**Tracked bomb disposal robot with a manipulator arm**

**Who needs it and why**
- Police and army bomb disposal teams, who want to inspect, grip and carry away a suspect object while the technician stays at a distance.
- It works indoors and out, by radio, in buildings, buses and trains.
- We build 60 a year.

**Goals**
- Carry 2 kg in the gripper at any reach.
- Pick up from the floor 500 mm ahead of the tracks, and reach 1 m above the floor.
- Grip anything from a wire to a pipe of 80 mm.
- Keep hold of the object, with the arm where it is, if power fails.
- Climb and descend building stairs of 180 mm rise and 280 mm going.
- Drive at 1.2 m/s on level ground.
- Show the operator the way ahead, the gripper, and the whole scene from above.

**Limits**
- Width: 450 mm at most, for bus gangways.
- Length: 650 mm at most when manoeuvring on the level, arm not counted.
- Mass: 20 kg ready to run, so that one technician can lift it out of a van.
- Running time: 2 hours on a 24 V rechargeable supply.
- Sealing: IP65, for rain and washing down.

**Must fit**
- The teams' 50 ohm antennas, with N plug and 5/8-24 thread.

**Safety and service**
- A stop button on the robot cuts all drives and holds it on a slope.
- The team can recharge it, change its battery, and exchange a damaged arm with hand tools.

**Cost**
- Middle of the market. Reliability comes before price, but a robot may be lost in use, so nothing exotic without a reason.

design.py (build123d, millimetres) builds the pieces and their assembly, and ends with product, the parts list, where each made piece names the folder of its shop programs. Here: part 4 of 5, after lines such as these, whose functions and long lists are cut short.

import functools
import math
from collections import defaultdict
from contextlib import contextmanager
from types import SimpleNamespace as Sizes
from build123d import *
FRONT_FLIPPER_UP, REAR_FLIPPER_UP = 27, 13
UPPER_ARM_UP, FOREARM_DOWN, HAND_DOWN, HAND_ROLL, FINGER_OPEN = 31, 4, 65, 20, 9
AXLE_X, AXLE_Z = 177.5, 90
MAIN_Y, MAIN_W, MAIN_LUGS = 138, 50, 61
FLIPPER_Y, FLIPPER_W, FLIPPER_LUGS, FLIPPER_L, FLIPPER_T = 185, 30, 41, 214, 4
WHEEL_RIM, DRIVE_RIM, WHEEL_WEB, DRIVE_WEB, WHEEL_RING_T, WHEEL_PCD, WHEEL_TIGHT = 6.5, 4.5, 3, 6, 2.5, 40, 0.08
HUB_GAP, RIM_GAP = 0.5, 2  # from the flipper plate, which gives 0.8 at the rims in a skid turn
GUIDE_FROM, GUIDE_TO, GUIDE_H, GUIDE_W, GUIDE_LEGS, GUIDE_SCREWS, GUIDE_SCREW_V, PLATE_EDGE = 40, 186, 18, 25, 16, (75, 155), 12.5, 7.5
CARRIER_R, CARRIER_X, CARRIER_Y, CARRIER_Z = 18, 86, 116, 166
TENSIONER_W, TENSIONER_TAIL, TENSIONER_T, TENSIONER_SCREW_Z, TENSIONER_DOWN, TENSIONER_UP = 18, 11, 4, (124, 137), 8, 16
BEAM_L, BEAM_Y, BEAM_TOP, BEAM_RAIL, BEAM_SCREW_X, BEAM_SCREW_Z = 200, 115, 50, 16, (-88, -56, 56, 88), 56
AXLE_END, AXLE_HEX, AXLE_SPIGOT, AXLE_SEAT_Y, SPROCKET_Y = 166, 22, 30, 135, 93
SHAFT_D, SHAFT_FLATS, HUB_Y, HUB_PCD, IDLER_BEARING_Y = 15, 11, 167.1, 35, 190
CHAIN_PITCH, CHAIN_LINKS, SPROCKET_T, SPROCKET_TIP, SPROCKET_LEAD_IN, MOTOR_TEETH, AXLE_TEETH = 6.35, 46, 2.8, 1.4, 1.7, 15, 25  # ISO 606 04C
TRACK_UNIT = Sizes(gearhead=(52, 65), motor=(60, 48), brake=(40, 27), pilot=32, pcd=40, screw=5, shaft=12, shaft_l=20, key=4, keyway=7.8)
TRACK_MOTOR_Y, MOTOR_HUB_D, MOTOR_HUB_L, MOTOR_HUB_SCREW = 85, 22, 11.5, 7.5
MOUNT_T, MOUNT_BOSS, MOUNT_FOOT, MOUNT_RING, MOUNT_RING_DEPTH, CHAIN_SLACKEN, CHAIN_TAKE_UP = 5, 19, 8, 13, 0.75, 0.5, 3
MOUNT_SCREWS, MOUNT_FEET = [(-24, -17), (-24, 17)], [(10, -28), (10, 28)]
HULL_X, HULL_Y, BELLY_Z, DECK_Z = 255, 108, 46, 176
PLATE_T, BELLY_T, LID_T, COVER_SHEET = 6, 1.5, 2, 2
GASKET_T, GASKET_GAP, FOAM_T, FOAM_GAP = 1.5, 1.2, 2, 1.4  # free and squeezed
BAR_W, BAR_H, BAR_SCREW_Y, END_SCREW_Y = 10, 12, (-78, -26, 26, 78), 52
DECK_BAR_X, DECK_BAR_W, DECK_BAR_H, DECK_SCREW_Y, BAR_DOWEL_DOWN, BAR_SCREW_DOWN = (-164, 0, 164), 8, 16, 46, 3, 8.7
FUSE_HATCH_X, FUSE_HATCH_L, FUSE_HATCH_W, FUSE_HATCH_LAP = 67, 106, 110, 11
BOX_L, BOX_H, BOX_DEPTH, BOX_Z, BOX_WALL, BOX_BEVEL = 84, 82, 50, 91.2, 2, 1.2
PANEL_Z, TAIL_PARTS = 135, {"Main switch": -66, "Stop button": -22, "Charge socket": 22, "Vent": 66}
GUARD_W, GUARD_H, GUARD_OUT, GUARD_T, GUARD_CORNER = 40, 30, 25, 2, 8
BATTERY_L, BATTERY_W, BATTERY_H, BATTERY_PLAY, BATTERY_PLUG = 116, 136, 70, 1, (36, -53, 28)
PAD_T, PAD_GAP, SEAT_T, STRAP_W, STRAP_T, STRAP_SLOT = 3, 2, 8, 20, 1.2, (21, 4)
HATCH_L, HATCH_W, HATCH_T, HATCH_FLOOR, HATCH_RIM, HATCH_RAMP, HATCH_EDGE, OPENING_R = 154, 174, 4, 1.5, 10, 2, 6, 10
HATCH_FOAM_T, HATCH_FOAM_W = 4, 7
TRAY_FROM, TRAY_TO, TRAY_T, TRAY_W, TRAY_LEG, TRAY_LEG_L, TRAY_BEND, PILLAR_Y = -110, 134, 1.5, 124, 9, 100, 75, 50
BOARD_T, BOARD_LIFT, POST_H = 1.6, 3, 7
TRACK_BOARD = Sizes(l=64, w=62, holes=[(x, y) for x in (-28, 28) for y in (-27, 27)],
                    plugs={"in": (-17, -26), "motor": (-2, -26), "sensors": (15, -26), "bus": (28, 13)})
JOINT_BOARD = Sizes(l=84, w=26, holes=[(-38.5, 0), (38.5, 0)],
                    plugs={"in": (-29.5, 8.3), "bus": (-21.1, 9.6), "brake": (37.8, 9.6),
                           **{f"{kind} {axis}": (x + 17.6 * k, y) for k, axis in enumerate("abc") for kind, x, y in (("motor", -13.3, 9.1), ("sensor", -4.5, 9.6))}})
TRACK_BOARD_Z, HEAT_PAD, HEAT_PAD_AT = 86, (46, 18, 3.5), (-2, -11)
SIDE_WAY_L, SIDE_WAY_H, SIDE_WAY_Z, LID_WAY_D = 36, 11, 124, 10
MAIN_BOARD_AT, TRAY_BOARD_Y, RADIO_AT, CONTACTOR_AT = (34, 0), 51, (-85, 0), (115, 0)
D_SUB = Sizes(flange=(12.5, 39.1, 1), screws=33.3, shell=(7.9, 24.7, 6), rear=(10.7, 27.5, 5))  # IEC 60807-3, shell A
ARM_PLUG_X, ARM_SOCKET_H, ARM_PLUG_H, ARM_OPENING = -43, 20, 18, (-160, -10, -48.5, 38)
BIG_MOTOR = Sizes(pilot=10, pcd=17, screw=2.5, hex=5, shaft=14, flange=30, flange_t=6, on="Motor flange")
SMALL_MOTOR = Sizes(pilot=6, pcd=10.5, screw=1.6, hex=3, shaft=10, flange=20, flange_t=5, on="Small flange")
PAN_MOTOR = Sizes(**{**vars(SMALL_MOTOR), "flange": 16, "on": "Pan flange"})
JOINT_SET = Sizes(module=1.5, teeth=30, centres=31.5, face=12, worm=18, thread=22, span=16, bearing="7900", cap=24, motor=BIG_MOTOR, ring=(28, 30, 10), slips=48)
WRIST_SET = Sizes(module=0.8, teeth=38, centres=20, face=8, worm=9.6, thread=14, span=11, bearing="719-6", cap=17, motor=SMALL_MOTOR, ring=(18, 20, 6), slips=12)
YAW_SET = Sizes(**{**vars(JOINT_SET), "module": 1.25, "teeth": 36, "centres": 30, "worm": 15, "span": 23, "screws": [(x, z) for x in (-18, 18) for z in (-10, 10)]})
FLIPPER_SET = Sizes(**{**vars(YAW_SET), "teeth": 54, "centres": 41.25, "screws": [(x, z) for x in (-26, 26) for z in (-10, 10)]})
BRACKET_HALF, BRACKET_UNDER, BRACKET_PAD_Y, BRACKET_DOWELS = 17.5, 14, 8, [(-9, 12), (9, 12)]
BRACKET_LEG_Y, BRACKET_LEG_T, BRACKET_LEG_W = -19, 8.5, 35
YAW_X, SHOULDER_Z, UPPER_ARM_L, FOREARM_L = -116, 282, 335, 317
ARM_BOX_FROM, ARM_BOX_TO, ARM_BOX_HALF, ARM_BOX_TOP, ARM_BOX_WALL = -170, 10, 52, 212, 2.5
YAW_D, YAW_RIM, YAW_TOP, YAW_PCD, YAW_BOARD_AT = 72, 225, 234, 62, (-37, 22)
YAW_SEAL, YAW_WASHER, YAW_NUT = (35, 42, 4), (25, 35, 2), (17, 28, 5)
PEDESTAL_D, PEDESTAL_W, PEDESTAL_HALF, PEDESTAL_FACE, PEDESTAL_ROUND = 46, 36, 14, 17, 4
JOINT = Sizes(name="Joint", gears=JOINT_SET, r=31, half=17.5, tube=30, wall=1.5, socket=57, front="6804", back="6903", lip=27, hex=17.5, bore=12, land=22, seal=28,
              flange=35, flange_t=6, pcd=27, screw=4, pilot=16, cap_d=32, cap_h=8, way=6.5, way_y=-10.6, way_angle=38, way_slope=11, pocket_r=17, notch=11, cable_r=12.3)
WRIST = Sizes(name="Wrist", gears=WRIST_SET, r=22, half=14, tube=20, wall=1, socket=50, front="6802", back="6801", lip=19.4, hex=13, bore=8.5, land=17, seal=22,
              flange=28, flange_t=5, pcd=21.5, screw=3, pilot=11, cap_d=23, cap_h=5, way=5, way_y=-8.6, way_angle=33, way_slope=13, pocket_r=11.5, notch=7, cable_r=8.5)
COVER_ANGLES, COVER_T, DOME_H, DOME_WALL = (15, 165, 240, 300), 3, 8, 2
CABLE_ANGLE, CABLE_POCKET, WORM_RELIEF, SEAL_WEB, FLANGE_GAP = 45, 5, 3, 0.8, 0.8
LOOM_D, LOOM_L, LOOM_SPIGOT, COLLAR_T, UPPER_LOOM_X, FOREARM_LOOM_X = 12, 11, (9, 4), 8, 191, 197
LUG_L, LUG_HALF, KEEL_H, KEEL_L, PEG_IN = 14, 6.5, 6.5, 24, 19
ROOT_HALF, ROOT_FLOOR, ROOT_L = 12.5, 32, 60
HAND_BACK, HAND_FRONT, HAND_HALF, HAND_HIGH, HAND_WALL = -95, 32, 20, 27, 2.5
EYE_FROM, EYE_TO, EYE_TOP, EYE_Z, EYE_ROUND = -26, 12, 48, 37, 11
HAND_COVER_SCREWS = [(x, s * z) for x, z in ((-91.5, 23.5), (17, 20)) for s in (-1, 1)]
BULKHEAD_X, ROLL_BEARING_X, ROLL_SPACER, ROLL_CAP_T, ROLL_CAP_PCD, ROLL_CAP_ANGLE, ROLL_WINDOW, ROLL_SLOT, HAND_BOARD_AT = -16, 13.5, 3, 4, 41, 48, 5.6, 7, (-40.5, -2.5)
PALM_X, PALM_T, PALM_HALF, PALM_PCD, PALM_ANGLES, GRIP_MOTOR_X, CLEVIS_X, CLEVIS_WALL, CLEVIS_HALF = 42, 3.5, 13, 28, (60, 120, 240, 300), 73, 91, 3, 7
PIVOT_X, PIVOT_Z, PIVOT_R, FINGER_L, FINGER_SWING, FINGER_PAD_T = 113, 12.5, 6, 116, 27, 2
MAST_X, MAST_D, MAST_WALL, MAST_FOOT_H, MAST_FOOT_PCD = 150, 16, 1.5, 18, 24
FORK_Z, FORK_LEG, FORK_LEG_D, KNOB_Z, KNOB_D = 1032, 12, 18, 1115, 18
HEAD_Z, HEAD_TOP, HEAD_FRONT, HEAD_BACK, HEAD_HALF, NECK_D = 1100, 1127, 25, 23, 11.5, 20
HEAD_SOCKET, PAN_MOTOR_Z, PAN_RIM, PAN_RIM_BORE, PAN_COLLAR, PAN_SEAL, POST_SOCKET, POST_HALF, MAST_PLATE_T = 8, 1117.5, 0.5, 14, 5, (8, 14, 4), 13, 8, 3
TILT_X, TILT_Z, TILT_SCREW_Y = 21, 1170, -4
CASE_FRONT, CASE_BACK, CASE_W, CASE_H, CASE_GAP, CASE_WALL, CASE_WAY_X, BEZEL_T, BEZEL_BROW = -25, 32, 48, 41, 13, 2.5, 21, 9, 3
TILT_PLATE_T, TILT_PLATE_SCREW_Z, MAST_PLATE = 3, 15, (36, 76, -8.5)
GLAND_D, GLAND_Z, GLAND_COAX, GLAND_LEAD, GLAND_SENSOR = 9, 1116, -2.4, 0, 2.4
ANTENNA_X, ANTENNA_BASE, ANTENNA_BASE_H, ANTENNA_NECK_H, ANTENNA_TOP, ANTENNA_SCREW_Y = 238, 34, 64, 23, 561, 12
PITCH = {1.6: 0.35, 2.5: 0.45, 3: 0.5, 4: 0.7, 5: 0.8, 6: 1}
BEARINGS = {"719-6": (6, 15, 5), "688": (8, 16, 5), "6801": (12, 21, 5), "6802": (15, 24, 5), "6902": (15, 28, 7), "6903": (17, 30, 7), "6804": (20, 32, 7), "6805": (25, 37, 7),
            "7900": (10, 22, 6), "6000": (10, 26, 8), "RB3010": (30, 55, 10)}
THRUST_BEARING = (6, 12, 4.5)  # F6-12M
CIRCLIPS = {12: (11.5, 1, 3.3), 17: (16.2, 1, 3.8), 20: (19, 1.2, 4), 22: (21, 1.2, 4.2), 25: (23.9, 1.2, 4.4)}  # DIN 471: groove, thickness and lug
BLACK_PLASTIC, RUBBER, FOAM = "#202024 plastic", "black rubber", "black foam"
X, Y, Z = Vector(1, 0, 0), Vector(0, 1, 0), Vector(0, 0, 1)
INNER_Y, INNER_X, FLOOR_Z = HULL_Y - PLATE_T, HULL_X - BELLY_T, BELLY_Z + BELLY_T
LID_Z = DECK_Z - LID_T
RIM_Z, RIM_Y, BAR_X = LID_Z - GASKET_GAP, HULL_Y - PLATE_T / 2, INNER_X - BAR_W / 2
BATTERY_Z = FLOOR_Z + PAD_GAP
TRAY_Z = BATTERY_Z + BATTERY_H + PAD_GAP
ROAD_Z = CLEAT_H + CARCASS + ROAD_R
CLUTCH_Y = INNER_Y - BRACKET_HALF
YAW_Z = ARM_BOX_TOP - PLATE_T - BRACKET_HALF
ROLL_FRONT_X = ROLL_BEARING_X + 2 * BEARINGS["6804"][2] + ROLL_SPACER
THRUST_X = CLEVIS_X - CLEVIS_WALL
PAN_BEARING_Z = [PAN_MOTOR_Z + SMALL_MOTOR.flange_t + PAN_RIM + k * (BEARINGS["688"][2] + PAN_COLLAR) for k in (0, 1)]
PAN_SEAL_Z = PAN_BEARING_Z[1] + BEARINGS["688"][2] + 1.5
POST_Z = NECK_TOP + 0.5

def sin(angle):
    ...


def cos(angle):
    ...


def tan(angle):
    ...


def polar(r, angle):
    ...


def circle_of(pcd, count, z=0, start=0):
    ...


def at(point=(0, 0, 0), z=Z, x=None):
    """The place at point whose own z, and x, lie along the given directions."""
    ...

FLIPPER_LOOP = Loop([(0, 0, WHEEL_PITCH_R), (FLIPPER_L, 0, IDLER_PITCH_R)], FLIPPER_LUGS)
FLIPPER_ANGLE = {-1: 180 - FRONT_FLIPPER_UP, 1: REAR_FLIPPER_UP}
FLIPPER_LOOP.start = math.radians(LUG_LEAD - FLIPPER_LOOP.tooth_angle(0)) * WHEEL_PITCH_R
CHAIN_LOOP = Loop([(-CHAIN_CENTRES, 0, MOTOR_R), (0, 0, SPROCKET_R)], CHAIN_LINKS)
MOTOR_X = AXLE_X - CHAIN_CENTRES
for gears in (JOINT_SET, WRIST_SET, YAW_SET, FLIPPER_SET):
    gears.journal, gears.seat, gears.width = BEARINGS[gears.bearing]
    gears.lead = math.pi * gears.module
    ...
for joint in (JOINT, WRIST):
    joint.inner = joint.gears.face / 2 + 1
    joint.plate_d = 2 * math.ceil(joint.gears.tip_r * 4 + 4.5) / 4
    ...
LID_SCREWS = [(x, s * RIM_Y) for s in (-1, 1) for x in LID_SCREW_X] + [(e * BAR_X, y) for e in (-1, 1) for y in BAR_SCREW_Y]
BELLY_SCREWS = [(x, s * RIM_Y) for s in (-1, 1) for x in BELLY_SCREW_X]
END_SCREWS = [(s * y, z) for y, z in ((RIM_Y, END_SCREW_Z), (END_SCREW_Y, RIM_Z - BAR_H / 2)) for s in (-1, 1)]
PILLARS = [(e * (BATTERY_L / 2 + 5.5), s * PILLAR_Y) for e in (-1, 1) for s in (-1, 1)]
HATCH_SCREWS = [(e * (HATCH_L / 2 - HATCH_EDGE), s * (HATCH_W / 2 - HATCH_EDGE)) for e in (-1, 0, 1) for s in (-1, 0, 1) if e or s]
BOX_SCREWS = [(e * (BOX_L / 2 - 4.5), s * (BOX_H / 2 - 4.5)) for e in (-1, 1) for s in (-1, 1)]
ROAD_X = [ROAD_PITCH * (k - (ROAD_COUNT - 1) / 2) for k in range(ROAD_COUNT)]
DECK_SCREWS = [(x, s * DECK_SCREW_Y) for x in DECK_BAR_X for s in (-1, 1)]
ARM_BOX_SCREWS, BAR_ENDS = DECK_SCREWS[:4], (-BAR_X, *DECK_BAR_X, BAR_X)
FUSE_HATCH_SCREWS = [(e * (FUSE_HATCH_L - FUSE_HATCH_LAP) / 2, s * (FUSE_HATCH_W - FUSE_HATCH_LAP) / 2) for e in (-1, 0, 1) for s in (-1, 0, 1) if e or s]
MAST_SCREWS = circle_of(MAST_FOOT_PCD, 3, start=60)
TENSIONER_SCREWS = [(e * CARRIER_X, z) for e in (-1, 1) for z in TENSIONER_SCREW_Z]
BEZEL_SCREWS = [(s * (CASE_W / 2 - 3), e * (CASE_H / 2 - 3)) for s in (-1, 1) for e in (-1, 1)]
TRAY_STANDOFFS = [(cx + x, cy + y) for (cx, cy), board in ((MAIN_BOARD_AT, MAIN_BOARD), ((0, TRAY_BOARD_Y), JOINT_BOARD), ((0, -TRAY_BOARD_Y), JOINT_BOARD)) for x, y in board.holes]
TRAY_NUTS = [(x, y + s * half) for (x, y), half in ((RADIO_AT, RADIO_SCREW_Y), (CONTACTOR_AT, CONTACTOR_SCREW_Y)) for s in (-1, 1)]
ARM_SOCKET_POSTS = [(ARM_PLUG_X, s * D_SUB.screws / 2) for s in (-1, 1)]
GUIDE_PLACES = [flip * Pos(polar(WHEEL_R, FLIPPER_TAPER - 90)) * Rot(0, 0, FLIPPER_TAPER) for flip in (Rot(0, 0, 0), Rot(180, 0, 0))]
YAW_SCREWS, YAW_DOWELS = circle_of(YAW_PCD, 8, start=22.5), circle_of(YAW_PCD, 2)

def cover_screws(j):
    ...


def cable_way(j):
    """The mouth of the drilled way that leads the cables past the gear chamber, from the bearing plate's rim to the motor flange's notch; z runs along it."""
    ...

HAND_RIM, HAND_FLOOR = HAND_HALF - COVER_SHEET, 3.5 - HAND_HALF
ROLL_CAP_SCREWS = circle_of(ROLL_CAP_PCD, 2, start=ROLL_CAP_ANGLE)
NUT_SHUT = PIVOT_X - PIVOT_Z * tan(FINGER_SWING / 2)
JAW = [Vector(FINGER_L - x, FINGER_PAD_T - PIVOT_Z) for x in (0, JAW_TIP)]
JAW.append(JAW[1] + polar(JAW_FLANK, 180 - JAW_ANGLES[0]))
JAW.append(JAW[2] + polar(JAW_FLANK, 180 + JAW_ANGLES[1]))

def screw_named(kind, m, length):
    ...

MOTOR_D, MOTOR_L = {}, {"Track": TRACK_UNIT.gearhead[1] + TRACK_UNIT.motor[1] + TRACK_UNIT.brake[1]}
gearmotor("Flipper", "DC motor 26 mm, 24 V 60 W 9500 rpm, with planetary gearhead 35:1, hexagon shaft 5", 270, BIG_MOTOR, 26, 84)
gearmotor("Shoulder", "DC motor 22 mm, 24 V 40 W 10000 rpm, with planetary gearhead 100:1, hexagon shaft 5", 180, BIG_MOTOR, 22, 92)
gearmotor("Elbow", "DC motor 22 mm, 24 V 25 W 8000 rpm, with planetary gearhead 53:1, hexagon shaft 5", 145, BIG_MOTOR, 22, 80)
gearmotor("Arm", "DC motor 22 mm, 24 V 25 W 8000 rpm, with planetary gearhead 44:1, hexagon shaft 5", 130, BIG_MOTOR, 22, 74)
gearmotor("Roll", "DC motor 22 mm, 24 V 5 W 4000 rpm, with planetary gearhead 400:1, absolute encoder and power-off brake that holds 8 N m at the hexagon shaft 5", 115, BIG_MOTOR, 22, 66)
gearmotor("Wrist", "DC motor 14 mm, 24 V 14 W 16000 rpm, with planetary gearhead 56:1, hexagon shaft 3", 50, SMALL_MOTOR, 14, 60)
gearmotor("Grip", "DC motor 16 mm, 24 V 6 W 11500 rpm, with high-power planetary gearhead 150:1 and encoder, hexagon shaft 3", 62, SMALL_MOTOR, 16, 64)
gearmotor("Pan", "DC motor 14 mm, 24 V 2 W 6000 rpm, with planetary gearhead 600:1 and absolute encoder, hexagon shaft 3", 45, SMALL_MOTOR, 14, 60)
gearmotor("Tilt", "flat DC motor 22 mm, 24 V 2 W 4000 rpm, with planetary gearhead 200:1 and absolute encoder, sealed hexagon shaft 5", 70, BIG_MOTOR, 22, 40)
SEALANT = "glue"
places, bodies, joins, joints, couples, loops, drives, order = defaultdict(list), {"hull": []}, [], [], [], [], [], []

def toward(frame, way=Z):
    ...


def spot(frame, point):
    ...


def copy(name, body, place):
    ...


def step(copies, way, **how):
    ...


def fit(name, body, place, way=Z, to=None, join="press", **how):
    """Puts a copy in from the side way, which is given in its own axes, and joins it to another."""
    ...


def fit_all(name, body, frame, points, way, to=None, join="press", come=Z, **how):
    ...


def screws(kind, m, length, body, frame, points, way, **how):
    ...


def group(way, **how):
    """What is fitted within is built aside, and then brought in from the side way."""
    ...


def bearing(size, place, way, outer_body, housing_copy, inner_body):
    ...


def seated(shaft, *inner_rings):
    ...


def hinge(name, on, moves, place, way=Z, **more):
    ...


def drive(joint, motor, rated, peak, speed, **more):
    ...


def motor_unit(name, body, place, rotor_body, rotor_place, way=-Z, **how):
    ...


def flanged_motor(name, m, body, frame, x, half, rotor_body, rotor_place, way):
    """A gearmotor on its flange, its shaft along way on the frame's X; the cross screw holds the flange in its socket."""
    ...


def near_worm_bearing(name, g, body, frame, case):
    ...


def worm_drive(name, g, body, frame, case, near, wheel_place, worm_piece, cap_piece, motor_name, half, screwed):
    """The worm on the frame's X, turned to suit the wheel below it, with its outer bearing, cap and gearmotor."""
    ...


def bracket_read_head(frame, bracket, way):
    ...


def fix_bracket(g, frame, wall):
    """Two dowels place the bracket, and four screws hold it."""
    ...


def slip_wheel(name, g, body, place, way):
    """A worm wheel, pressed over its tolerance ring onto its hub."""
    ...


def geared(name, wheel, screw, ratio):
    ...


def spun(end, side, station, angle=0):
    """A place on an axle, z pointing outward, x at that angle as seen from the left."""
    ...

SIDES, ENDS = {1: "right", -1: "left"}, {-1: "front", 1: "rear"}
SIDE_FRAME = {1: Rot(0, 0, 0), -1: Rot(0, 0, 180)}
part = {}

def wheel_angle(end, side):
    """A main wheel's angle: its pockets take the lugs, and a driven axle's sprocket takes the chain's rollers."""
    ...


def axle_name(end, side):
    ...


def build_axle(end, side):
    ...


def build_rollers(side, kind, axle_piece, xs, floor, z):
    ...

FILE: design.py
def build_side(side):
    """A side plate with all that is screwed to it."""
    frame, name = SIDE_FRAME[side], SIDES[side]
    plate = part["plate", side] = fit("Side plate", "hull", frame * Pos(0, INNER_Y, 0))
    fit("Side grommet", "hull", frame * at((0, INNER_Y, SIDE_WAY_Z), -Y, X), Z, plate)
    for end in ENDS:
        build_axle(end, side)
    rotor, mount = f"{name} motor", frame * at((MOTOR_X, TRACK_MOTOR_Y, AXLE_Z), Y, X)
    turned = mount * Rot(0, 0, -CHAIN_LOOP.tooth_angle(0))
    with group(Y * -side):
        fit("Motor mount", "hull", mount)
        unit = motor_unit("Track", "hull", mount, rotor, turned)
        screws("Sunk", TRACK_UNIT.screw, 12, "hull", mount, circle_of(TRACK_UNIT.pcd, 4, MOUNT_T), Z)
        teeth = turned * Pos(0, 0, SPROCKET_Y - TRACK_MOTOR_Y)  # toward the gearhead: the chain pulls 9.4 from its face
        small = fit("Motor sprocket", rotor, teeth)
        screws("Set", 4, 5, rotor, teeth, [(-MOTOR_HUB_D / 2, 0, MOTOR_HUB_SCREW)], -X)
        fit_all("Mount O-ring", "hull", mount * Pos(0, 0, INNER_Y - TRACK_MOTOR_Y - MOUNT_RING_DEPTH / 2), MOUNT_SCREWS, Z)
    outside = mount * Pos(0, 0, HULL_Y - TRACK_MOTOR_Y)
    fit_all("Axle washer", "hull", outside, MOUNT_SCREWS, Z)
    screws("Cap", 5, 16, "hull", outside * Pos(0, 0, 1.2), MOUNT_SCREWS, Z)
    chain = fit("Chain", "hull", frame * at((AXLE_X, SPROCKET_Y + SPROCKET_T / 2, AXLE_Z), -Y, X), None, in_place="wound")  # closed by its connecting link
    hinge(rotor, "hull", rotor, mount, Z * -side)
    couples.append({"follows": rotor, "drive": f"{name} track", "between": [small, part["sprocket", side]], "belt": chain})
    drive(f"{name} track", unit, 9, 14, 960, brake=True)
    face = frame * at((0, HULL_Y, TRACK_BOARD_Z), Y, X)
    fit("Heat pad", "hull", face * Pos(HEAT_PAD_AT), Z, plate, "glue")  # takes the bridge's heat to the side plate
    fit_all("Board spacer", "hull", face, TRACK_BOARD.holes, Z)
    fit("Track board", "hull", face * Pos(0, 0, BOARD_LIFT))
    screws("Cap", 3, 10, "hull", face, [(x, y, BOARD_LIFT + BOARD_T) for x, y in TRACK_BOARD.holes], Z)
    beam = frame * Pos(0, HULL_Y, 0)
    fit("Track beam", "hull", beam, Y)
    screws("Cap", 5, 12, "hull", frame, [(x, BEAM_Y, BEAM_SCREW_Z) for x in BEAM_SCREW_X], Y)
    box = frame * at((0, HULL_Y, BOX_Z), Y, X)
    fit("Side box", "hull", box, Z, plate, SEALANT)
    screws("Cap", 3, 12, "hull", box, [(x, y, -PLATE_T) for x, y in BOX_SCREWS], -Z)
    with group(Y * side):
        cover = fit("Side cover", "hull", box * Pos(0, 0, BOX_DEPTH - COVER_SHEET))
        fit("Side gasket", "hull", box * Pos(0, 0, BOX_DEPTH - COVER_SHEET - FOAM_T), -Z, cover, "glue")
    screws("Button", 3, 10, "hull", box, [(x, y, BOX_DEPTH) for x, y in BOX_SCREWS], Z)
    for x in (-CARRIER_X, CARRIER_X):
        fit("Tensioner", "hull", frame * at((x, HULL_Y, CARRIER_Z), Y, -X))
    fit_all("Washer M5", "hull", frame, [(x, HULL_Y + TENSIONER_T, z) for x, z in TENSIONER_SCREWS], Y)
    screws("Button", 5, 10, "hull", frame, [(x, HULL_Y + TENSIONER_T + 1, z) for x, z in TENSIONER_SCREWS], Y)
    build_rollers(side, "Road wheel", "Roller axle", ROAD_X, BEAM_Y, ROAD_Z)
    build_rollers(side, "Carrier roller", "Carrier axle", (-CARRIER_X, CARRIER_X), CARRIER_Y, CARRIER_Z)


def flipper_bracket_frame(end):
    return SIDE_FRAME[-end] * Pos(-AXLE_X, CLUTCH_Y, AXLE_Z + FLIPPER_SET.centres)


def build_flipper_drive(end):
    """The cross shaft with its slip clutch, which lies beside the idle axle, and the bracket with its worm and gearmotor."""
    body, shaft_place, frame, g = f"{ENDS[end]} flippers", spun(end, -end, 0, FLIPPER_ANGLE[end]), flipper_bracket_frame(end), FLIPPER_SET
    clutch, half, up = shaft_place * Pos(0, 0, CLUTCH_Y), g.face / 2, FRONT_FLIPPER_UP if end < 0 else REAR_FLIPPER_UP
    shaft = part["flipper shaft", end] = fit("Flipper shaft", body, shaft_place)
    fit("Key", body, clutch * at((0, SHAFT_D / 2 - 3, -2.5), Y, Z))
    with group(toward(clutch)):
        fit("Clutch hub", body, clutch)
        wheel = fit("Flipper wheel", body, clutch, -Z)
        nut = fit("Clutch nut", body, clutch * at((0, 0, -half), -Z))
        screws("Set", 3, 6, body, clutch * at((0, 0, -half), -Z), [(20, 0, 2)], X)
        fit("Magnet ring 40", body, clutch * at((0, 0, -half - 5.5), -Z), Z, nut, "glue")
    screws("Set", 4, 8, body, clutch, [(0, -SHAFT_D / 2 - 8, half + 3.5)], -Y)
    with group(toward(clutch, -Z)):
        bracket = fit("Flipper bracket", "hull", frame)
        seated(shaft, bearing("6902", frame * at((0, BRACKET_LEG_Y, -g.centres), -Y), -Z, "hull", bracket, body))
        near = near_worm_bearing(body, g, "hull", frame, bracket)
        bracket_read_head(frame, bracket, Z)
    screw, unit = worm_drive(body, g, "hull", frame, bracket, near, clutch, "Hull worm", "Joint cap", "Flipper", BRACKET_HALF, True)
    hinge(body, "hull", body, clutch, range=[-90 - up, 180 - up])
    geared(body, wheel, screw, -g.teeth)
    drive(body, unit, 35, 42, 30)


def board_on_posts(body, box, frame, wall, way):
    """A joint board inside a box's wall, whose outer face is the frame's z = 0; the sunk heads are bedded in sealant."""
    def at_holes(z):
        return [(x, y, z) for x, y in JOINT_BOARD.holes]

    with group(toward(frame, way)):
        fit("Joint board", body, frame * Pos(0, 0, wall + POST_H))
        fit_all("Board post", body, frame, at_holes(wall), Z, come=-Z)
        screws("Button", 3, 4, body, frame, at_holes(wall + POST_H + BOARD_T), Z)
    screws("Sunk", 3, 6, body, frame, at_holes(0), -Z, to=box, join=SEALANT, travel=100)


WORLD = Location()


def bar_dowels(x, side, bar):
    fit("Dowel 3x12", "hull", at((x, side * (INNER_Y - PLATE_T), RIM_Z - BAR_DOWEL_DOWN), Y * side), Z, bar)


def bar_screws(xs):
    for side in SIDES:
        screws("Sunk", 3, 12, "hull", WORLD, [(x, side * HULL_Y, RIM_Z - BAR_SCREW_DOWN) for x in xs], Y * side)


def build_belly():
    with group(-Z):
        belly = fit("Belly", "hull", WORLD)
        fit_all("Blind nut", "hull", WORLD, [(x, y, FLOOR_Z) for x, y in HATCH_SCREWS], Z, belly)
        fit_all("Stud", "hull", WORLD, [(x, y, BELLY_Z) for x, y in PILLARS], Z, belly, come=-Z)
        step([copy("Pillar", "hull", Pos(x, y, FLOOR_Z) * Rot(0, 0, 30)) for x, y in PILLARS], Z)
        fit("Stop guard", "hull", at((HULL_X, TAIL_PARTS["Stop button"], PANEL_Z), X, Z))
        for end, name, y in [(-1, "Camera", 0), *[(1, name, y) for name, y in TAIL_PARTS.items()]]:
            fit(name, "hull", at((end * (HULL_X + GUARD_T * (name == "Stop button")), y, PANEL_Z), X * end))
            fit("Panel nut", "hull", at((end * INNER_X, y, PANEL_Z), X * -end), travel=60)
    joins.extend([belly, f"{name}-{k}", SEALANT] for name in ("Side plate", "Cross bar") for k in (1, 2))
    screws("Button", 3, 8, "hull", WORLD, [(x, y, BELLY_Z) for x, y in BELLY_SCREWS], -Z)
    for end in ENDS:
        screws("Button", 3, 8, "hull", WORLD, [(end * HULL_X, y, z) for y, z in END_SCREWS], X * end)


def build_tray():
    frame = Pos(0, 0, TRAY_Z)
    with group(Z):
        tray = fit("Tray", "hull", frame)
        fit_all("Standoff", "hull", frame, TRAY_STANDOFFS, Z, tray, come=-Z)
        fit_all("Socket standoff", "hull", frame, ARM_SOCKET_POSTS, Z, tray, come=-Z)
        fit_all("Clinch nut", "hull", frame, TRAY_NUTS, -Z, tray)
        fit("Battery pad", "hull", frame * Pos(0, 0, -PAD_T), -Z, tray, "glue")
        for name, (x, y), z in (("Main board", MAIN_BOARD_AT, 6), ("Radio", RADIO_AT, TRAY_T), ("Contactor", CONTACTOR_AT, TRAY_T), ("Arm socket", (ARM_PLUG_X, 0), ARM_SOCKET_H)):
            fit(name, "hull", frame * Pos(x, y, z))
        for side in SIDES:
            fit("Joint board", "hull", frame * SIDE_FRAME[side] * Pos(0, TRAY_BOARD_Y, 6))
        screws("Cap", 3, 6, "hull", frame, [(x, y, 6 + BOARD_T) for x, y in TRAY_STANDOFFS], Z)
        screws("Cap", 3, 6, "hull", frame, [(x, y, TRAY_T + 3) for x, y in TRAY_NUTS], Z)
        screws("Cap", 3, 6, "hull", frame, [(x, y, ARM_SOCKET_H + D_SUB.flange[2]) for x, y in ARM_SOCKET_POSTS], Z)
    screws("Button", 4, 8, "hull", frame, [(x, y, TRAY_T) for x, y in PILLARS], Z)


def build_hull():
    """The cross bars' dowels bring the side plates' bores into line."""
    with group(Y):
        build_side(1)
    for end in ENDS:
        with group(-Y):
            build_flipper_drive(end)
        with group(-Y):
            bar = fit("Cross bar", "hull", Rot(0, 0, 90 - 90 * end) * Pos(BAR_X, 0, RIM_Z - BAR_H / 2))
            for side in SIDES:
                bar_dowels(end * BAR_X, side, bar)
    with group(-Y):
        build_side(-1)
    bar_screws((-BAR_X, BAR_X))
    for end in ENDS:
        seated(part["flipper shaft", end], *[inner for side in SIDES for inner in part["shaft rings", end, side]])
        fix_bracket(FLIPPER_SET, flipper_bracket_frame(end), part["plate", -end])
    build_belly()
    build_tray()
    for x in DECK_BAR_X:
        bar = fit("Deck bar", "hull", Pos(x, 0, LID_Z - DECK_BAR_H / 2))
        for side in SIDES:
            bar_dowels(x, side, bar)
    bar_screws(DECK_BAR_X)


def fit_battery():
    """The pack goes in last, from below; its strap holds it up, and two pads of foam keep it still."""
    pack = fit("Battery", "hull", Pos(0, 0, BATTERY_Z), -Z)
    fit("Battery strap", "hull", Pos(0, 0, BATTERY_Z), None, pack, "tie", in_place="threaded")
    outside = Pos(0, 0, BELLY_Z - HATCH_T)
    with group(-Z):
        hatch = fit("Hatch", "hull", outside)
        fit("Hatch gasket", "hull", outside * Pos(0, 0, (HATCH_FLOOR + HATCH_T - HATCH_FOAM_T) / 2), Z, hatch, "glue")
        fit("Battery seat", "hull", outside * Pos(0, 0, HATCH_FLOOR), Z, hatch, "glue")
    screws("Sunk", 3, 8, "hull", outside, HATCH_SCREWS, -Z)


def free_wheel(name, body, place, carrier):
    """A wheel with its bearing; place is the flipper plate's middle plane."""
    with group(toward(place)):
        wheel = fit(name, body, place * Pos(0, 0, FLIPPER_T / 2 + HUB_GAP))
        inner = bearing("6000", place * Pos(0, 0, IDLER_BEARING_Y - FLIPPER_Y), Z, body, wheel, carrier)
    hinge(body, carrier, body, at(place.position, -Y))
    return wheel


def fit_track(kind, body, place):
    """The belt is moulded round its cord. It is endless, and is flexed on from the side with its tensioners or idlers slackened."""
    with group(None, in_place="wound"):
        cord = fit(f"{kind} cord", body, place)
        return fit(f"{kind} track", body, place, None, cord, "overmould", in_place="poured")


def build_running_gear(side):
    name, wheels = SIDES[side], {}
    turned = {end: spun(end, side, MAIN_Y, wheel_angle(end, side)) for end in ENDS}
    for end in ENDS:
        fit("Inner wheel", axle_name(end, side), turned[end] * Rot(180, 0, 0), -Z)
    belt = fit_track("Main", "hull", at((0, side * MAIN_Y, AXLE_Z), -Y, X))
    for end in ENDS:
        body = axle_name(end, side)
        wheels[end] = fit("Drive wheel", body, turned[end])
        fit("Wheel ring", body, turned[end] * Pos(0, 0, DRIVE_WEB))
        screws("Cap", 4, 16, body, turned[end], circle_of(WHEEL_PCD, 4, DRIVE_WEB + WHEEL_RING_T), Z)
    couples.append({"follows": axle_name(-side, side), "drive": axle_name(side, side), "between": [wheels[-side], wheels[side]], "belt": belt})
    part["drive wheel", side] = wheels[side]
    for body, spool in part["rollers", side]:
        couples.append({"follows": body, "drive": axle_name(side, side), "between": [spool, wheels[side]], "belt": belt})
    for end in ENDS:
        body, label, angle = f"{ENDS[end]} flippers", f"{name} {ENDS[end]}", FLIPPER_ANGLE[end]
        frame, belt_place = spun(end, side, FLIPPER_Y, angle), at((end * AXLE_X, side * FLIPPER_Y, AXLE_Z), Y * end, (cos(angle), 0, sin(angle)))
        tip = belt_place * Pos(FLIPPER_L, 0, 0) * Rot(0, 0, FLIPPER_LOOP.tooth_angle(1))
        outward, inward = (at(tip.position, Y * s, toward(tip, X)) for s in (side, -side))
        bearing_end = IDLER_BEARING_Y + BEARINGS["6000"][2] - FLIPPER_Y
        fit("Shaft seal", axle_name(end, side), spun(end, side, AXLE_END - BEARINGS["6802"][2]), Z, part["axle", end, side])  # over a fitting sleeve, which covers the flats
        fit("Thrust washer", body, spun(end, side, AXLE_END + 0.1))  # picked by thickness, to leave 0.2 of end play
        with group(Y * side):
            fit("Flipper plate", body, frame)
            fit("Flipper hub", body, frame * Pos(0, 0, -FLIPPER_T / 2), -Z)
            screws("Sunk", 4, 10, body, frame, circle_of(HUB_PCD, 4, FLIPPER_T / 2, 45), Z)
            for guide in GUIDE_PLACES:
                fit("Belt guide", body, frame * guide, -Y)
                screws("Tapping", 2.9, 16, body, frame * guide, [(u, GUIDE_SCREW_V, GUIDE_LEGS / 2) for u in GUIDE_SCREWS], Z)
            idlers = {}
            for place, which in ((inward, "inner"), (outward, "outer")):
                fit("Spacer ring", body, place * Pos(0, 0, FLIPPER_T / 2))
                idlers[f"{label} {which} idler"] = free_wheel("Idler", f"{label} {which} idler", place, body)
            fit("Idler axle", body, outward, -Z)
            fit("Axle washer", body, outward * Pos(0, 0, bearing_end))
            screws("Button", 5, 10, body, outward, [(0, 0, bearing_end + 1.2)], Z)
        belt = fit_track("Flipper", body, belt_place)
        fit("Spacer ring", body, frame * Pos(0, 0, FLIPPER_T / 2))
        idlers[f"{label} outer wheel"] = free_wheel("Outer wheel", f"{label} outer wheel", spun(end, side, FLIPPER_Y, wheel_angle(end, side)), body)
        fit("Hub cap", body, frame * Pos(0, 0, bearing_end))
        screws("Button", 5, 10, body, frame, [(0, 0, bearing_end + 2)], Z)
        leader = axle_name(end, side), wheels[end]
        for follower, wheel in idlers.items():
            couples.append({"follows": follower, "drive": leader[0], "between": [wheel, leader[1]], "belt": belt})
            leader = follower, wheel


def build_joint(name, j, body, frame, link, link_x, motor_name):
    """A worm gearbox in that frame, whose output shaft belongs to the next link. Its own loom is threaded last, before the cover."""
    g, axis, back = j.gears, frame * Pos(0, 0, j.gears.centres), frame * at(z=-Y, x=X)
    shaft_place = at(frame.position, toward(frame, Y), link_x)
    size = BEARINGS[j.back][0]
    case = fit(f"{j.name} housing", body, frame)
    near = near_worm_bearing(name, g, body, axis, case)
    fit(f"{j.name} seal", body, frame * at((0, j.seal_y, 0), Y), Z, case)
    front = bearing(j.front, frame * at((0, j.inner, 0), Y), -Z, body, case, link)
    shaft = fit(f"{j.name} shaft", link, shaft_place)
    fit("Dowel 4x12" if j is JOINT else "Dowel 3x8", link, shaft_place * Pos(-j.pcd / 2, 0, j.out - j.flange_t + 0.3), Z, shaft)
    wheel = slip_wheel(j.name, g, link, shaft_place, -Z)
    fit(f"Hub washer {size}", link, shaft_place * Pos(0, 0, -g.face / 2), -Z)
    fit(f"Shim {size}", link, shaft_place * Pos(0, 0, -j.inner), -Z)
    with group(toward(back)):
        plate = fit(f"{j.name} plate", body, back * Pos(0, 0, j.inner), Z, case)
        seated(shaft, front, bearing(j.back, back * Pos(0, 0, j.inner), -Z, body, plate, link))
    fit(f"Circlip {size}", link, shaft_place * Pos(0, 0, j.back_face - 1), -Z, shaft, "snap")
    fit(f"Magnet ring {size}", link, shaft_place * Pos(0, 0, j.back_face - 3.5), -Z, shaft, "glue")
    fit("Read head", body, back * Pos(0, -size / 2 - 5.5, 1 - j.back_face), Z, plate, "glue")
    screw, unit = worm_drive(name, g, body, axis, case, near, shaft_place, f"{j.name} worm", f"{j.name} cap", motor_name, j.half, True)
    with group(toward(back)):
        fit(f"{j.name} cover", body, back * Pos(0, 0, j.half))
        fit(f"{j.name} O-ring", body, back * Pos(0, 0, j.half - j.skirt / 2), -Z)
    screws("Button", 2.5, 8, body, back, [p + Z * (j.half + COVER_T) for p in cover_screws(j)], Z)
    geared(name, wheel, screw, g.teeth if name == "shoulder" else -g.teeth)
    return unit


def flange_screws(j, length, body, frame, y, way):
    screws("Cap", j.screw, length, body, frame, [(p.X, y, p.Y) for p in circle_of(j.pcd, 4, start=45)], way)


def clamp(j, body, frame, z, half, end, case, tube):
    fit(screw_named("Set", 4, 8), body, frame * at((end - PEG_IN, 0, z - j.tube / 2 + j.wall - 8), -Z), travel=60)
    screws("Cap", 3, 12, body, frame, [(end - LUG_L / 2, 1 - LUG_HALF, z - half - 2)], -Y)
    joins.append([case, tube, "clamp"])


TURRET = Pos(YAW_X, 0, SHOULDER_Z)
SHOULDER = TURRET * Pos(0, PEDESTAL_FACE + JOINT.out, 0) * Rot(0, 0, 180) * Rot(0, -UPPER_ARM_UP, 0)
ELBOW = SHOULDER * Pos(UPPER_ARM_L, 0, 0) * Rot(0, 0, 180)
ROOT = ELBOW * Pos(0, JOINT.out + ROOT_HALF, 0) * Rot(0, 180 - UPPER_ARM_UP - FOREARM_DOWN, 0)
WRIST_CASE = ROOT * Pos(FOREARM_L, 0, -WRIST_SET.centres) * Rot(0, 0, 180)
HAND = WRIST_CASE * Pos(0, WRIST.out + HAND_HALF, 0) * Rot(0, 180 + HAND_DOWN - FOREARM_DOWN, 0)
GRIPPER = HAND * Rot(HAND_ROLL, 0, 0)
NUT_X = PIVOT_X + PIVOT_Z * tan(FINGER_OPEN - FINGER_SWING / 2)
YAW_BRACKET = at((YAW_X, -YAW_SET.centres, YAW_Z), -Y, X)
UPPER_LOOM, FOREARM_LOOM = SHOULDER * at((UPPER_LOOM_X, 0, JOINT_SET.centres), X, -Z), ROOT * at((FOREARM_LOOM_X, 0, 0), X, -Z)
PAN = Pos(MAST_X - FORK_LEG, 0, 0)
CAMERA = Pos(MAST_X - FORK_LEG + TILT_X, -CASE_GAP - CASE_W / 2, TILT_Z)

def build_gripper():
    axis = GRIPPER * at(z=X, x=Y)
    body = fit("Gripper body", "gripper", GRIPPER)
    fit("Grip O-ring", "gripper", axis * Pos(0, 0, THRUST_X + 0.7), -Z)
    fixed, race = (copy(f"Thrust bearing {name}", owner, axis * Pos(0, 0, THRUST_X - THRUST_BEARING[2] * share)) for name, owner, share in (("outer", "gripper", 0.5), ("inner", "grip screw", 1)))
    step([fixed, race], toward(axis, -Z))
    joins.append([fixed, body, "press"])
    with group(toward(axis)):
        nut = fit("Grip nut", "grip nut", GRIPPER * Pos(NUT_X, 0, 0))
        for s, name in ((1, "upper finger"), (-1, "lower finger")):
            place = GRIPPER * at((PIVOT_X, 0, s * PIVOT_Z), Y * -s, X) * Rot(0, 0, FINGER_OPEN)
            with group(toward(place, Y)):
                finger = fit("Finger", name, place)
                for pad, a, b in zip(("Tip pad", "Finger pad", "Finger pad"), JAW, JAW[1:]):
                    fit(pad, name, place * at((a + b) / 2, Z.cross(b - a), a - b), Z, finger, "glue")
            hinge(name, "gripper", name, place)
            loops.append({"between": [name, "grip nut"], "type": "slot", "at": tuple(spot(GRIPPER, (NUT_X, 0, 0))), "axis": tuple(toward(GRIPPER, Y)), "along": tuple(toward(place, polar(1, -90 - FINGER_SWING / 2)))})
        fit("Grip pin", "grip nut", GRIPPER * at((NUT_X, -6, 0), Y), Z, nut)
    fit_all("Dowel 5x26", "gripper", GRIPPER, [(PIVOT_X, -PALM_HALF, s * PIVOT_Z) for s in (-1, 1)], Y, body)
    screw = fit("Grip screw", "grip screw", axis, -Z)
    seated(screw, race)
    unit = flanged_motor("Grip", SMALL_MOTOR, "gripper", GRIPPER, GRIP_MOTOR_X, PALM_HALF, "grip screw", axis, X)
    part["spindle"] = fit("Roll spindle", "gripper", axis, -Z)
    screws("Button", 3, 10, "gripper", axis, [polar(PALM_PCD / 2, angle) + Z * (PALM_X - PALM_T) for angle in PALM_ANGLES], -Z)
    joints.append({"name": "grip", "type": "slide", "on": "gripper", "moves": "grip nut", "at": tuple(spot(GRIPPER, (NUT_X, 0, 0))), "axis": tuple(toward(axis)), "range": [NUT_SHUT - NUT_X, 2 * PIVOT_X - NUT_SHUT - NUT_X]})
    hinge("grip screw", "gripper", "grip screw", axis * Pos(0, 0, THRUST_X - 2))
    couples.append({"follows": "grip screw", "drive": "grip", "ratio": -360 / PITCH[5], "between": [screw, nut]})
    drive("grip", unit, 1100, 1200, 1)


def build_hand():
    axis = HAND * at(z=X, x=Y)
    box = fit("Hand box", "hand", HAND, Y)
    flange_screws(WRIST, 8, "hand", HAND, HAND_FLOOR, Y)
    board_on_posts("hand", box, HAND * Pos(*HAND_BOARD_AT, -HAND_HIGH), HAND_WALL, Y)
    face = Pos(0, 0, BULKHEAD_X)
    unit = motor_unit("Roll", "hand", axis * face, "gripper", GRIPPER * at(z=X, x=Y) * face, None, path=[tuple(toward(axis) * -2), tuple(toward(HAND, Y) * 60)])
    screws("Cap", 2.5, 8, "hand", axis, circle_of(BIG_MOTOR.pcd, 2, BULKHEAD_X + 4, 90), Z)
    fit("Camera", "hand", HAND * at((EYE_TO, 0, EYE_Z), X))
    width = BEARINGS["6804"][2]
    with group(toward(axis)):  # cap, bearings and circlip go over the spindle's free end, and all slides into the box as one
        build_gripper()
        with group(toward(axis, -Z)):
            cap = fit("Roll cap", "hand", axis * Pos(0, 0, HAND_FRONT))
            fit("Joint seal", "hand", axis * Pos(0, 0, HAND_FRONT + ROLL_CAP_T - 3), Z, cap)
        front = bearing("6804", axis * Pos(0, 0, ROLL_FRONT_X - width), -Z, "hand", box, "gripper")
        fit("Roll spacer", "hand", axis * Pos(0, 0, ROLL_BEARING_X + width), -Z)
        seated(part["spindle"], front, bearing("6804", axis * Pos(0, 0, ROLL_BEARING_X), -Z, "hand", box, "gripper"))
        fit("Circlip 20", "gripper", GRIPPER * at((ROLL_BEARING_X - CIRCLIPS[20][1], 0, 0), X, Z), -Z, part["spindle"], "snap")
    screws("Button", 3, 10, "hand", axis, [p + Z * (HAND_FRONT + ROLL_CAP_T) for p in ROLL_CAP_SCREWS], Z)
    outside = HAND_HALF + FOAM_GAP
    with group(toward(HAND, Y)):
        cover = fit("Hand cover", "hand", HAND * at((0, outside, 0), -Y, X))
        fit("Hand gasket", "hand", HAND * at((0, outside - COVER_SHEET, 0), -Y, X), Z, cover, "glue")
    screws("Button", 2.5, 8, "hand", HAND, [(x, outside, z) for x, z in HAND_COVER_SCREWS], Y)
    hinge("wrist roll", "hand", "gripper", axis * Pos(0, 0, HAND_FRONT), range=[-180 - HAND_ROLL, 180 - HAND_ROLL])
    drive("wrist roll", unit, 2, 3, 60, brake=True)


def build_turret():
    top, wheel_place = Pos(YAW_X, 0, ARM_BOX_TOP), Pos(YAW_X, 0, YAW_Z)
    box = fit("Arm box", "hull", Pos(YAW_X, 0, DECK_Z))
    board_on_posts("hull", box, at((*YAW_BOARD_AT, ARM_BOX_TOP), -Z, X), ARM_BOX_WALL, Z)
    with group(-Z):
        bracket = fit("Worm bracket", "hull", YAW_BRACKET)
        near = near_worm_bearing("yaw", YAW_SET, "hull", YAW_BRACKET, bracket)
        screw, unit = worm_drive("yaw", YAW_SET, "hull", YAW_BRACKET, bracket, near, wheel_place, "Hull worm", "Joint cap", "Arm", BRACKET_HALF, False)
        wheel = slip_wheel("Yaw", YAW_SET, "turret", wheel_place, Y)
    fix_bracket(YAW_SET, YAW_BRACKET, box)
    fit("Yaw washer", "turret", top * Pos(0, 0, -YAW_WASHER[2]))
    fit_all("Dowel 3x8", "hull", top, [p - Z * 4 for p in YAW_DOWELS], Z, box)
    with group(Z):
        housing_copy = fit("Yaw housing", "hull", top)
        fit("Yaw seal", "hull", Pos(YAW_X, 0, YAW_TOP - 1 - YAW_SEAL[2]), -Z, housing_copy)
        inner = bearing("RB3010", top, -Z, "hull", housing_copy, "turret")
    screws("Cap", 3, 16, "hull", Pos(YAW_X, 0, YAW_RIM - 2.5), YAW_SCREWS, Z)
    post = fit("Pedestal", "turret", TURRET)
    seated(post, inner)
    under = wheel_place * Pos(0, 0, -YAW_SET.face / 2)
    fit(f"Hub washer {YAW_NUT[0]}", "turret", under, -Z)
    fit("Yaw nut", "turret", under * Pos(0, 0, -YAW_NUT[2]), -Z)  # draws hub, washers and inner ring against the pedestal's shoulder
    fit("Magnet ring 25", "turret", under * Pos(0, 0, -8.5), -Z, post, "glue")
    bracket_read_head(YAW_BRACKET, bracket, Y)
    hinge("yaw", "hull", "turret", top, range=[-170, 170])
    geared("yaw", wheel, screw, -YAW_SET.teeth)
    drive("yaw", unit, 12, 14, 30)


def join_looms(name, body, place, tube):
    """The socket is drawn out to the tube's mouth on its coiled leads, mated with the next gearbox's plug, and pushed back."""
    with group(toward(place)):
        socket = fit("Loom socket", body, place)
        foam = fit(f"{name} collar", body, place * Pos(0, 0, -(LOOM_L + COLLAR_T) / 2), Z, socket, "glue")
        fit("Loom plug", body, place, Z, socket)
    joins.append([foam, tube, "press"])


def build_arm():
    with group(Y):
        drive("shoulder", build_joint("shoulder", JOINT, "upper arm", SHOULDER, "turret", X, "Shoulder"), 32, 39, 20)
    flange_screws(JOINT, 30, "turret", TURRET, 6.5 - PEDESTAL_HALF, -Y)
    tube = fit("Upper tube", "upper arm", SHOULDER * at((JOINT_SET.motor_x, 0, JOINT_SET.centres), X, -Z))
    clamp(JOINT, "upper arm", SHOULDER, JOINT_SET.centres, JOINT.half, JOINT.socket, "Joint housing-1", tube)
    join_looms("Upper", "upper arm", UPPER_LOOM, tube)
    with group(toward(SHOULDER, X)):
        drive("elbow", build_joint("elbow", JOINT, "upper arm", ELBOW, "forearm", toward(ROOT, X), "Elbow"), 16, 22, 30)
    clamp(JOINT, "upper arm", ELBOW, JOINT_SET.centres, JOINT.half, JOINT.socket, "Joint housing-2", tube)
    root = fit("Forearm root", "forearm", ROOT, Y)
    flange_screws(JOINT, 25, "forearm", ROOT, ROOT_HALF - 5.5, Y)
    tube = fit("Forearm tube", "forearm", ROOT * at((ROOT_FLOOR, 0, 0), X, -Z))
    clamp(WRIST, "forearm", ROOT, 0, ROOT_HALF, ROOT_L, root, tube)
    join_looms("Forearm", "forearm", FOREARM_LOOM, tube)
    with group(toward(ROOT, X)):
        drive("wrist pitch", build_joint("wrist pitch", WRIST, "forearm", WRIST_CASE, "hand", toward(HAND, X), "Wrist"), 5.5, 8, 45)
    clamp(WRIST, "forearm", WRIST_CASE, WRIST_SET.centres, WRIST.half, WRIST.socket, "Wrist housing-1", tube)
    build_hand()
    bend = HAND_DOWN - FOREARM_DOWN
    hinge("shoulder", "turret", "upper arm", SHOULDER, Y, range=[UPPER_ARM_UP - 160, UPPER_ARM_UP + 20])
    hinge("elbow", "upper arm", "forearm", ELBOW, Y, range=[UPPER_ARM_UP + FOREARM_DOWN - 170, UPPER_ARM_UP + FOREARM_DOWN])
    hinge("wrist pitch", "forearm", "hand", WRIST_CASE, Y, range=[-100 - bend, 100 - bend])


def build_pan():
    head = fit("Pan housing", "hull", Pos(MAST_X, 0, HEAD_Z))
    lower, upper = (PAN * Pos(0, 0, z) for z in PAN_BEARING_Z)
    fit("Pan seal", "hull", PAN * Pos(0, 0, PAN_SEAL_Z), -Z, head)
    inner = bearing("688", upper, -Z, "hull", head, "mast head")
    spindle = fit("Pan spindle", "mast head", lower, -Z)
    seated(spindle, inner, bearing("688", lower, -Z, "hull", head, "mast head"))
    drive("mast pan", flanged_motor("Pan", PAN_MOTOR, "hull", PAN * at(z=X, x=Z), PAN_MOTOR_Z, HEAD_HALF, "mast head", lower, X), 0.5, 0.7, 60)
    fit("Mast vent", "hull", at((MAST_X - HEAD_FRONT, 0, KNOB_Z), -X))
    fit("Cable gland", "hull", at((MAST_X + FORK_LEG, HEAD_HALF, GLAND_Z), Y, X), Z, head)
    return head


def build_mast():
    foot = fit("Mast foot", "hull", Pos(MAST_X, 0, DECK_Z))
    tube = fit("Mast tube", "hull", Pos(MAST_X, 0, DECK_Z + 2), Z, foot, "glue")
    fork = fit("Mast fork", "hull", Pos(MAST_X, 0, FORK_Z), Z, tube, "glue")
    with group(Z):
        head = build_pan()
    joins.append([head, fork, "glue"])
    fit("Pan post", "mast head", PAN * Pos(0, 0, POST_Z))
    screws("Sunk", 3, 10, "mast head", PAN, [(0, POST_HALF, POST_Z + POST_SOCKET / 2)], Y)
    with group(-Y):
        case = fit("Camera case", "mast camera", CAMERA)
        fit("Cable gland", "mast camera", CAMERA * at((CASE_WAY_X, CASE_W / 2, 0), Y, X), Z, case)
        wall = CAMERA * at((0, CASE_W / 2, 0), Y, Z)
        with group(Y):
            fit("Tilt plate", "mast camera", wall)
            unit = motor_unit("Tilt", "mast camera", wall, "mast head", wall * Rot(0, 0, 90))
            screws("Button", 2.5, 8, "mast camera", wall, circle_of(BIG_MOTOR.pcd, 2, TILT_PLATE_T, 90), Z)
        screws("Button", 2.5, 8, "mast camera", wall, circle_of(2 * TILT_PLATE_SCREW_Z, 2, TILT_PLATE_T), Z)
        bezel = CAMERA * at((CASE_FRONT, 0, 0), -X, Y)
        fit("Camera bezel", "mast camera", bezel)
        screws("Cap", 2.5, 10, "mast camera", bezel, [(y, z, BEZEL_T - 4) for y, z in BEZEL_SCREWS], Z)
        fit("Camera", "mast camera", bezel * Pos(0, 0, BEZEL_T - 4))
        back = CAMERA * at((CASE_BACK, 0, 0), X, Y)
        fit("Camera cover", "mast camera", back, Z, case, SEALANT)
        screws("Button", 2.5, 8, "mast camera", back, [(y, z, COVER_SHEET) for y, z in BEZEL_SCREWS], Z)
    screws("Set", 3, 5, "mast head", Pos(CAMERA.position.X, 0, TILT_Z), [(0, TILT_SCREW_Y, 7.485)], Z)
    hinge("mast pan", "hull", "mast head", PAN * Pos(0, 0, PAN_BEARING_Z[1]), range=[-180, 180])
    hinge("mast tilt", "mast head", "mast camera", wall, range=[-90, 90])
    drive("mast tilt", unit, 0.5, 0.7, 60)


def build_deck():
    under = Pos(0, 0, LID_Z)
    lid = fit("Lid", "hull", under)
    fit_all("Lid grommet", "hull", under, [(x, 0, 0) for x in (MAST_X, ANTENNA_X)], -Z, lid)
    fit_all("Blind nut", "hull", under * Pos(FUSE_HATCH_X, 0), FUSE_HATCH_SCREWS, -Z, lid)
    outside = Pos(FUSE_HATCH_X, 0, DECK_Z + GASKET_GAP)
    with group(Z):
        hatch = fit("Fuse hatch", "hull", outside)
        fit("Fuse gasket", "hull", outside * Pos(0, 0, -GASKET_T), -Z, hatch, "glue")
    screws("Button", 3, 8, "hull", outside, [(x, y, COVER_SHEET) for x, y in FUSE_HATCH_SCREWS], Z)
    with group(Z):
        build_mast()
    backing = under * Pos(MAST_X, 0, -MAST_PLATE_T)
    fit("Mast plate", "hull", backing, -Z)
    screws("Cap", 3, 10, "hull", backing, MAST_SCREWS, -Z)
    base = Pos(ANTENNA_X, 0, DECK_Z)
    fit("Antenna base", "hull", base, Z, lid, SEALANT)
    joins.append(["Mast foot-1", lid, SEALANT])
    screws("Cap", 4, 10, "hull", under, [(ANTENNA_X, s * ANTENNA_SCREW_Y) for s in (-1, 1)], -Z)
    fit("Antenna neck", "hull", base * Pos(0, 0, ANTENNA_BASE_H))
    top = base * Pos(0, 0, ANTENNA_BASE_H + ANTENNA_NECK_H)
    fit("Antenna jack", "hull", top)
    step([copy(name, "hull", top) for name in ("Antenna plug", "Antenna")], Z)


def close_hull():
    fit("Lid gasket", "hull", Pos(0, 0, RIM_Z - (GASKET_T - GASKET_GAP) / 2))
    with group(Z):
        build_deck()
    screws("Button", 3, 10, "hull", WORLD, [(x, y, DECK_Z) for x, y in LID_SCREWS], Z)
    screws("Button", 4, 8, "hull", WORLD, [(x, y, DECK_Z) for x, y in DECK_SCREWS if (x, y) not in ARM_BOX_SCREWS], Z, travel=100)


build_hull()
close_hull()
for side in SIDES:
    build_running_gear(side)
fit("Arm plug", "hull", Pos(ARM_PLUG_X, 0, TRAY_Z + ARM_SOCKET_H + D_SUB.flange[2]), Z, "Arm socket-1")  # straight down through the lid's opening, with the arm lying beside it
with group(Z):  # the arm is built and wired on its box, and comes off by four screws and that one plug
    build_turret()
    build_arm()
joins.append(["Arm box-1", "Lid-1", SEALANT])
screws("Cap", 4, 45, "hull", WORLD, [(x, y, ARM_BOX_TOP - 4) for x, y in ARM_BOX_SCREWS], Z, travel=80)
fit_battery()


# ================================================================ Cables
# Rails
#   Battery   24 V, 30 A: the pack, through the 30 A blade fuse on the main board; AWG 12 and XT60. The charge socket lies behind a 7 A fuse of its own.
#   Logic     24 V, 2 A: through the 2 A fuse and the main switch. It feeds 3.3 V 1 A (controller) and 12 V 2 A (radio; the cameras over their coax).
#   Safe      24 V, 0.5 A: logic, through the stop button. It feeds the contactor's coil and both brakes, and the controller reads it.
#             The button so cuts all drives and drops the brakes, whatever a rolling motor feeds back.
#   Drives    24 V, 27 A: through the contactor, and on by six fused feeds. Each board makes its own 3.3 V.
#               each track   15 A   AWG 16 (22 A)   XT30 (15 A, 30 A peak)       flippers, arm   5 A   AWG 20 (11 A)   VH and Pico-Lock 2.0 (6.5 A)
#               mast, hand    2 A   AWG 24 (3.5 A)  XH and Pico-Lock 2.0
#             The full pack gives 29.4 V. If it is cut off while the tracks brake, a chopper on each track board holds this rail at 32 V and burns
#             its half of the robot's 20 J; suppressors that stand off 30 V lie behind them. All parts on the rail bear 50 V or more.
#   CAN       250 kbit/s, a twisted pair beside each feed; the main board and the hand's board end the line, and the others are stubs under 0.7 m.
# Drivers
#   Track boards, one a side: the track motor (three phases, 9 A, 14 A peak; AWG 16 and MR30), its Hall sensors and its brake (0.2 A, from Safe).
#     The DC link is 660 uF in hybrid polymer cans that bear 7.8 A of ripple, with ceramics at each half bridge.
#   Joint boards: each of three channels measures its current, and chops it at a limit that the controller sets. Plugs are Pico-Lock 1.5 (3.5 A) and SH.
#     On the tray, right   a front, b rear flippers (2.9 A peak each, AWG 24), with their read heads
#     On the tray, left    a mast pan, b mast tilt (0.15 A), with their encoders
#     In the arm box       a yaw (1.3 A), b shoulder (2.1 A, AWG 24), c elbow (1.5 A, AWG 26), with their read heads
#     In the hand          a wrist roll (0.35 A) with its brake (0.08 A; it holds when the feed is cut),
#                          b grip (0.28 A = 1200 N; it stops when the limit is reached), with their encoders; c wrist pitch (0.9 A) with its read head
# Wires are thin-wall ETFE; a twisted pair or bundle is drawn as one cable. The arm's cables lie along the axis of each hollow shaft, where they twist,
# and the grip's leads are coiled loosely round the roll spindle. No lead enters a gear chamber.
# The arm has one plug under its box, and each gearbox a loom of its own, which is threaded with crimped contacts and meets the next at a plug in the tube.

cables = []
COAX, CAN, SENSOR, AWG16 = 1.13, 1.1, 1, 1.9
PAIR = {20: 2.6, 24: 1.8, 26: 1.6, 28: 1.3}  # by AWG
RED = "red rubber"


def cable(d, *legs, bend=3.2, finish=RUBBER):
    """A cable through the corners of its legs, each rounded with bend diameters or what there is room for."""
    owners, corners = zip(*[corner for leg in legs for corner in leg])
    runs = [b - a for a, b in zip(corners, corners[1:])]
    turns = [0, *[tan(a.get_angle(b) / 2) for a, b in zip(runs, runs[1:])], 0]
    room = [run.length / (a + b + 1e-6) for run, a, b in zip(runs, turns, turns[1:])]
    through = [(owners[0], corners[0], runs[0])]
    for k in range(1, len(runs)):
        back = turns[k] * min(bend * d, room[k - 1], room[k])
        through += [(owners[k], corners[k] + run.normalized() * way * back, run) for run, way in ((runs[k - 1], -1), (runs[k], 1))]
    through.append((owners[-1], corners[-1], runs[-1]))
    through = [b for a, b in zip([None, *through], through) if not a or (b[1] - a[1]).length > 0.2]
    cables.append({"d": d, "finish": finish, "through": [[body, tuple(point), tuple(way.normalized())] for body, point, way in through]})


def leg(*corners, body="hull", frame=WORLD):
    return [(body, spot(frame, corner)) for corner in corners]


def upright_sockets(sizes, frame):
    """Gives the leg that rises from a board's socket, or from a pin beside its middle, to a height above the board."""
    return lambda name, height, pin=0: leg(*[(sizes.plugs[name][0] + pin, sizes.plugs[name][1], BOARD_T + z) for z in (3, height)], frame=frame)


def side_sockets(count, body="hull"):
    """Gives the leg that leaves a joint board's edge so far, and rises to a height above the board."""
    def out_of(name, out, height):
        (x, y), z = JOINT_BOARD.plugs[name], BOARD_T + 1.2
        return leg((x, y, z), *[(x, JOINT_BOARD.w / 2 + out, h) for h in (z, BOARD_T + height)], body=body, frame=places["Joint board"][count])

    return out_of


def tail(name, count, behind, aside=(0, 0), body="hull"):
    """The leg that ends in a gearmotor's rear."""
    return leg(*[(*aside, -MOTOR_L[name] - z) for z in (behind, 0)], body=body, frame=places[f"{name} motor"][count])


def under_dome(j, d):
    """The y of a cable that lies against a joint's cover."""
    return d / 2 + 0.3 - j.half - DOME_H + DOME_WALL


def beside_motor(j, motor, lane):
    """The radius and the angle, from straight below the worm's axis, at which a cable lies between a gearmotor and its tube."""
    return (j.tube - 2 * j.wall + MOTOR_D[motor]) / 4, CABLE_ANGLE - math.degrees(lane / j.cable_r)


def past_motor(j, frame, body, motor, d, lane):
    """From under the dome through the bearing plate's pocket and the drilled way, and along the gearmotor into the tube; lane sets the cable beside the others."""
    g, (r, angle), bundle_r = j.gears, beside_motor(j, motor, lane), j.way / 2 - 1.3
    first, last = (spot(cable_way(j), polar(bundle_r, -math.degrees(lane / bundle_r)) + Z * z) for z in (j.pocket_r + 1.4 - j.plate_d / 2, 3))
    along_motor = [(x, -r * sin(angle), g.centres - r * cos(angle)) for x in (g.motor_x - 2, g.motor_x + MOTOR_L[motor] + 8)]
    return leg((first.X, under_dome(j, d), first.Z), first, last, *along_motor, body=body, frame=frame)


def to_socket(place, body, r, angle, start, end, turns, pin):
    """Coiled along a tube's wall, with slack enough to reach its mouth, and into a loom's socket."""
    corners = round(6 * turns)
    coil = [polar(r, angle + 60 * k) + Z * (start + (end - start) * k / corners) for k in range(1, corners + 1)]
    return leg(*coil, *[polar(3.5, pin) - Z * (LOOM_L + z) for z in (6, 0)], body=body, frame=place)


def from_plug(place, body, pin):
    return leg(*[polar(3.5, pin) + Z * (LOOM_L + z) for z in (0, 4)], body=body, frame=place)


def through_shaft(j, frame, body, link, d, x, z=0):
    """From the output face through the hollow shaft to the dome."""
    return leg((x, j.out + 1, z), body=link, frame=frame) + leg((x, under_dome(j, d), z), body=body, frame=frame)


def through_joint(j, frame, body, link, motor, d, lane):
    return through_shaft(j, frame, body, link, d, lane) + past_motor(j, frame, body, motor, d, lane)


def from_read_head(j, frame, body, x):
    """From a joint's read head to the dome."""
    return leg(*[(x, y, -BEARINGS[j.back][0] / 2 - 5.5) for y in (j.back_face - 3.5, under_dome(j, SENSOR))], body=body, frame=frame)


RADIO_TOP, UNDER_BARS = TRAY_Z + TRAY_T + 22, LID_Z - DECK_BAR_H - 4


def from_radio(x, y, z=UNDER_BARS):
    return leg(*[(RADIO_AT[0] + x, y, height) for height in (RADIO_TOP, z)])


def wire_supply(main):
    x, y, z = BATTERY_PLUG
    for pin, colour in ((-3.6, RUBBER), (3.6, RED)):
        cable(3.6, main("battery", 35, pin), leg(*[(x + pin, *corner) for corner in ((-88, 164), (-88, 118), (-76, 95), (-76, 55), (y, 55), (y, BATTERY_Z + z))]), bend=3, finish=colour)
        cable(3.6, main("contactor", 37, pin), leg(*[(CONTACTOR_AT[0] - 9, 13 + pin, TRAY_Z + TRAY_T + height) for height in (43.1, 32)]), bend=3, finish=colour)
    cable(PAIR[24], main("coil", 17), leg((80, 0, 146), (CONTACTOR_AT[0] - 18, 0, 146)))
    for name, d, height, y, part_name, depth in (("switch", PAIR[24], 24, -56, "Main switch", 28), ("stop", PAIR[24], 21, -33, "Stop button", 28 - GUARD_T), ("charge", PAIR[20], 25, 33, "Charge socket", 20)):
        cable(d, main(name, height), leg((88, y, 152), (195, y, 152), *[(x, TAIL_PARTS[part_name] * share, PANEL_Z) for x, share in ((212, 0.93), (HULL_X - depth, 1))]))
    cable(PAIR[20], main("radio", 25), leg((ARM_PLUG_X + 9, -21, UNDER_BARS + 0.1)), from_radio(17, -21, UNDER_BARS + 0.1)[::-1])
    cable(COAX, leg((17 - HULL_X, 0, PANEL_Z), (-220, 0, PANEL_Z), (-180, 0, 115), (-135, 0, PANEL_Z), (RADIO_AT[0] - 24, 0, PANEL_Z)), bend=30)
    loop = [(-40, 44), (225, 44), (225, 14), (180, 14), (180, -8), (ANTENNA_X, 0)]  # lets the lid be lifted and unplugged
    cable(3, from_radio(10, 28, UNDER_BARS + 0.5), leg(*[(x, y, UNDER_BARS + 0.5) for x, y in loop], (ANTENNA_X, 0, DECK_Z + ANTENNA_BASE_H + ANTENNA_NECK_H - 8)), bend=3)
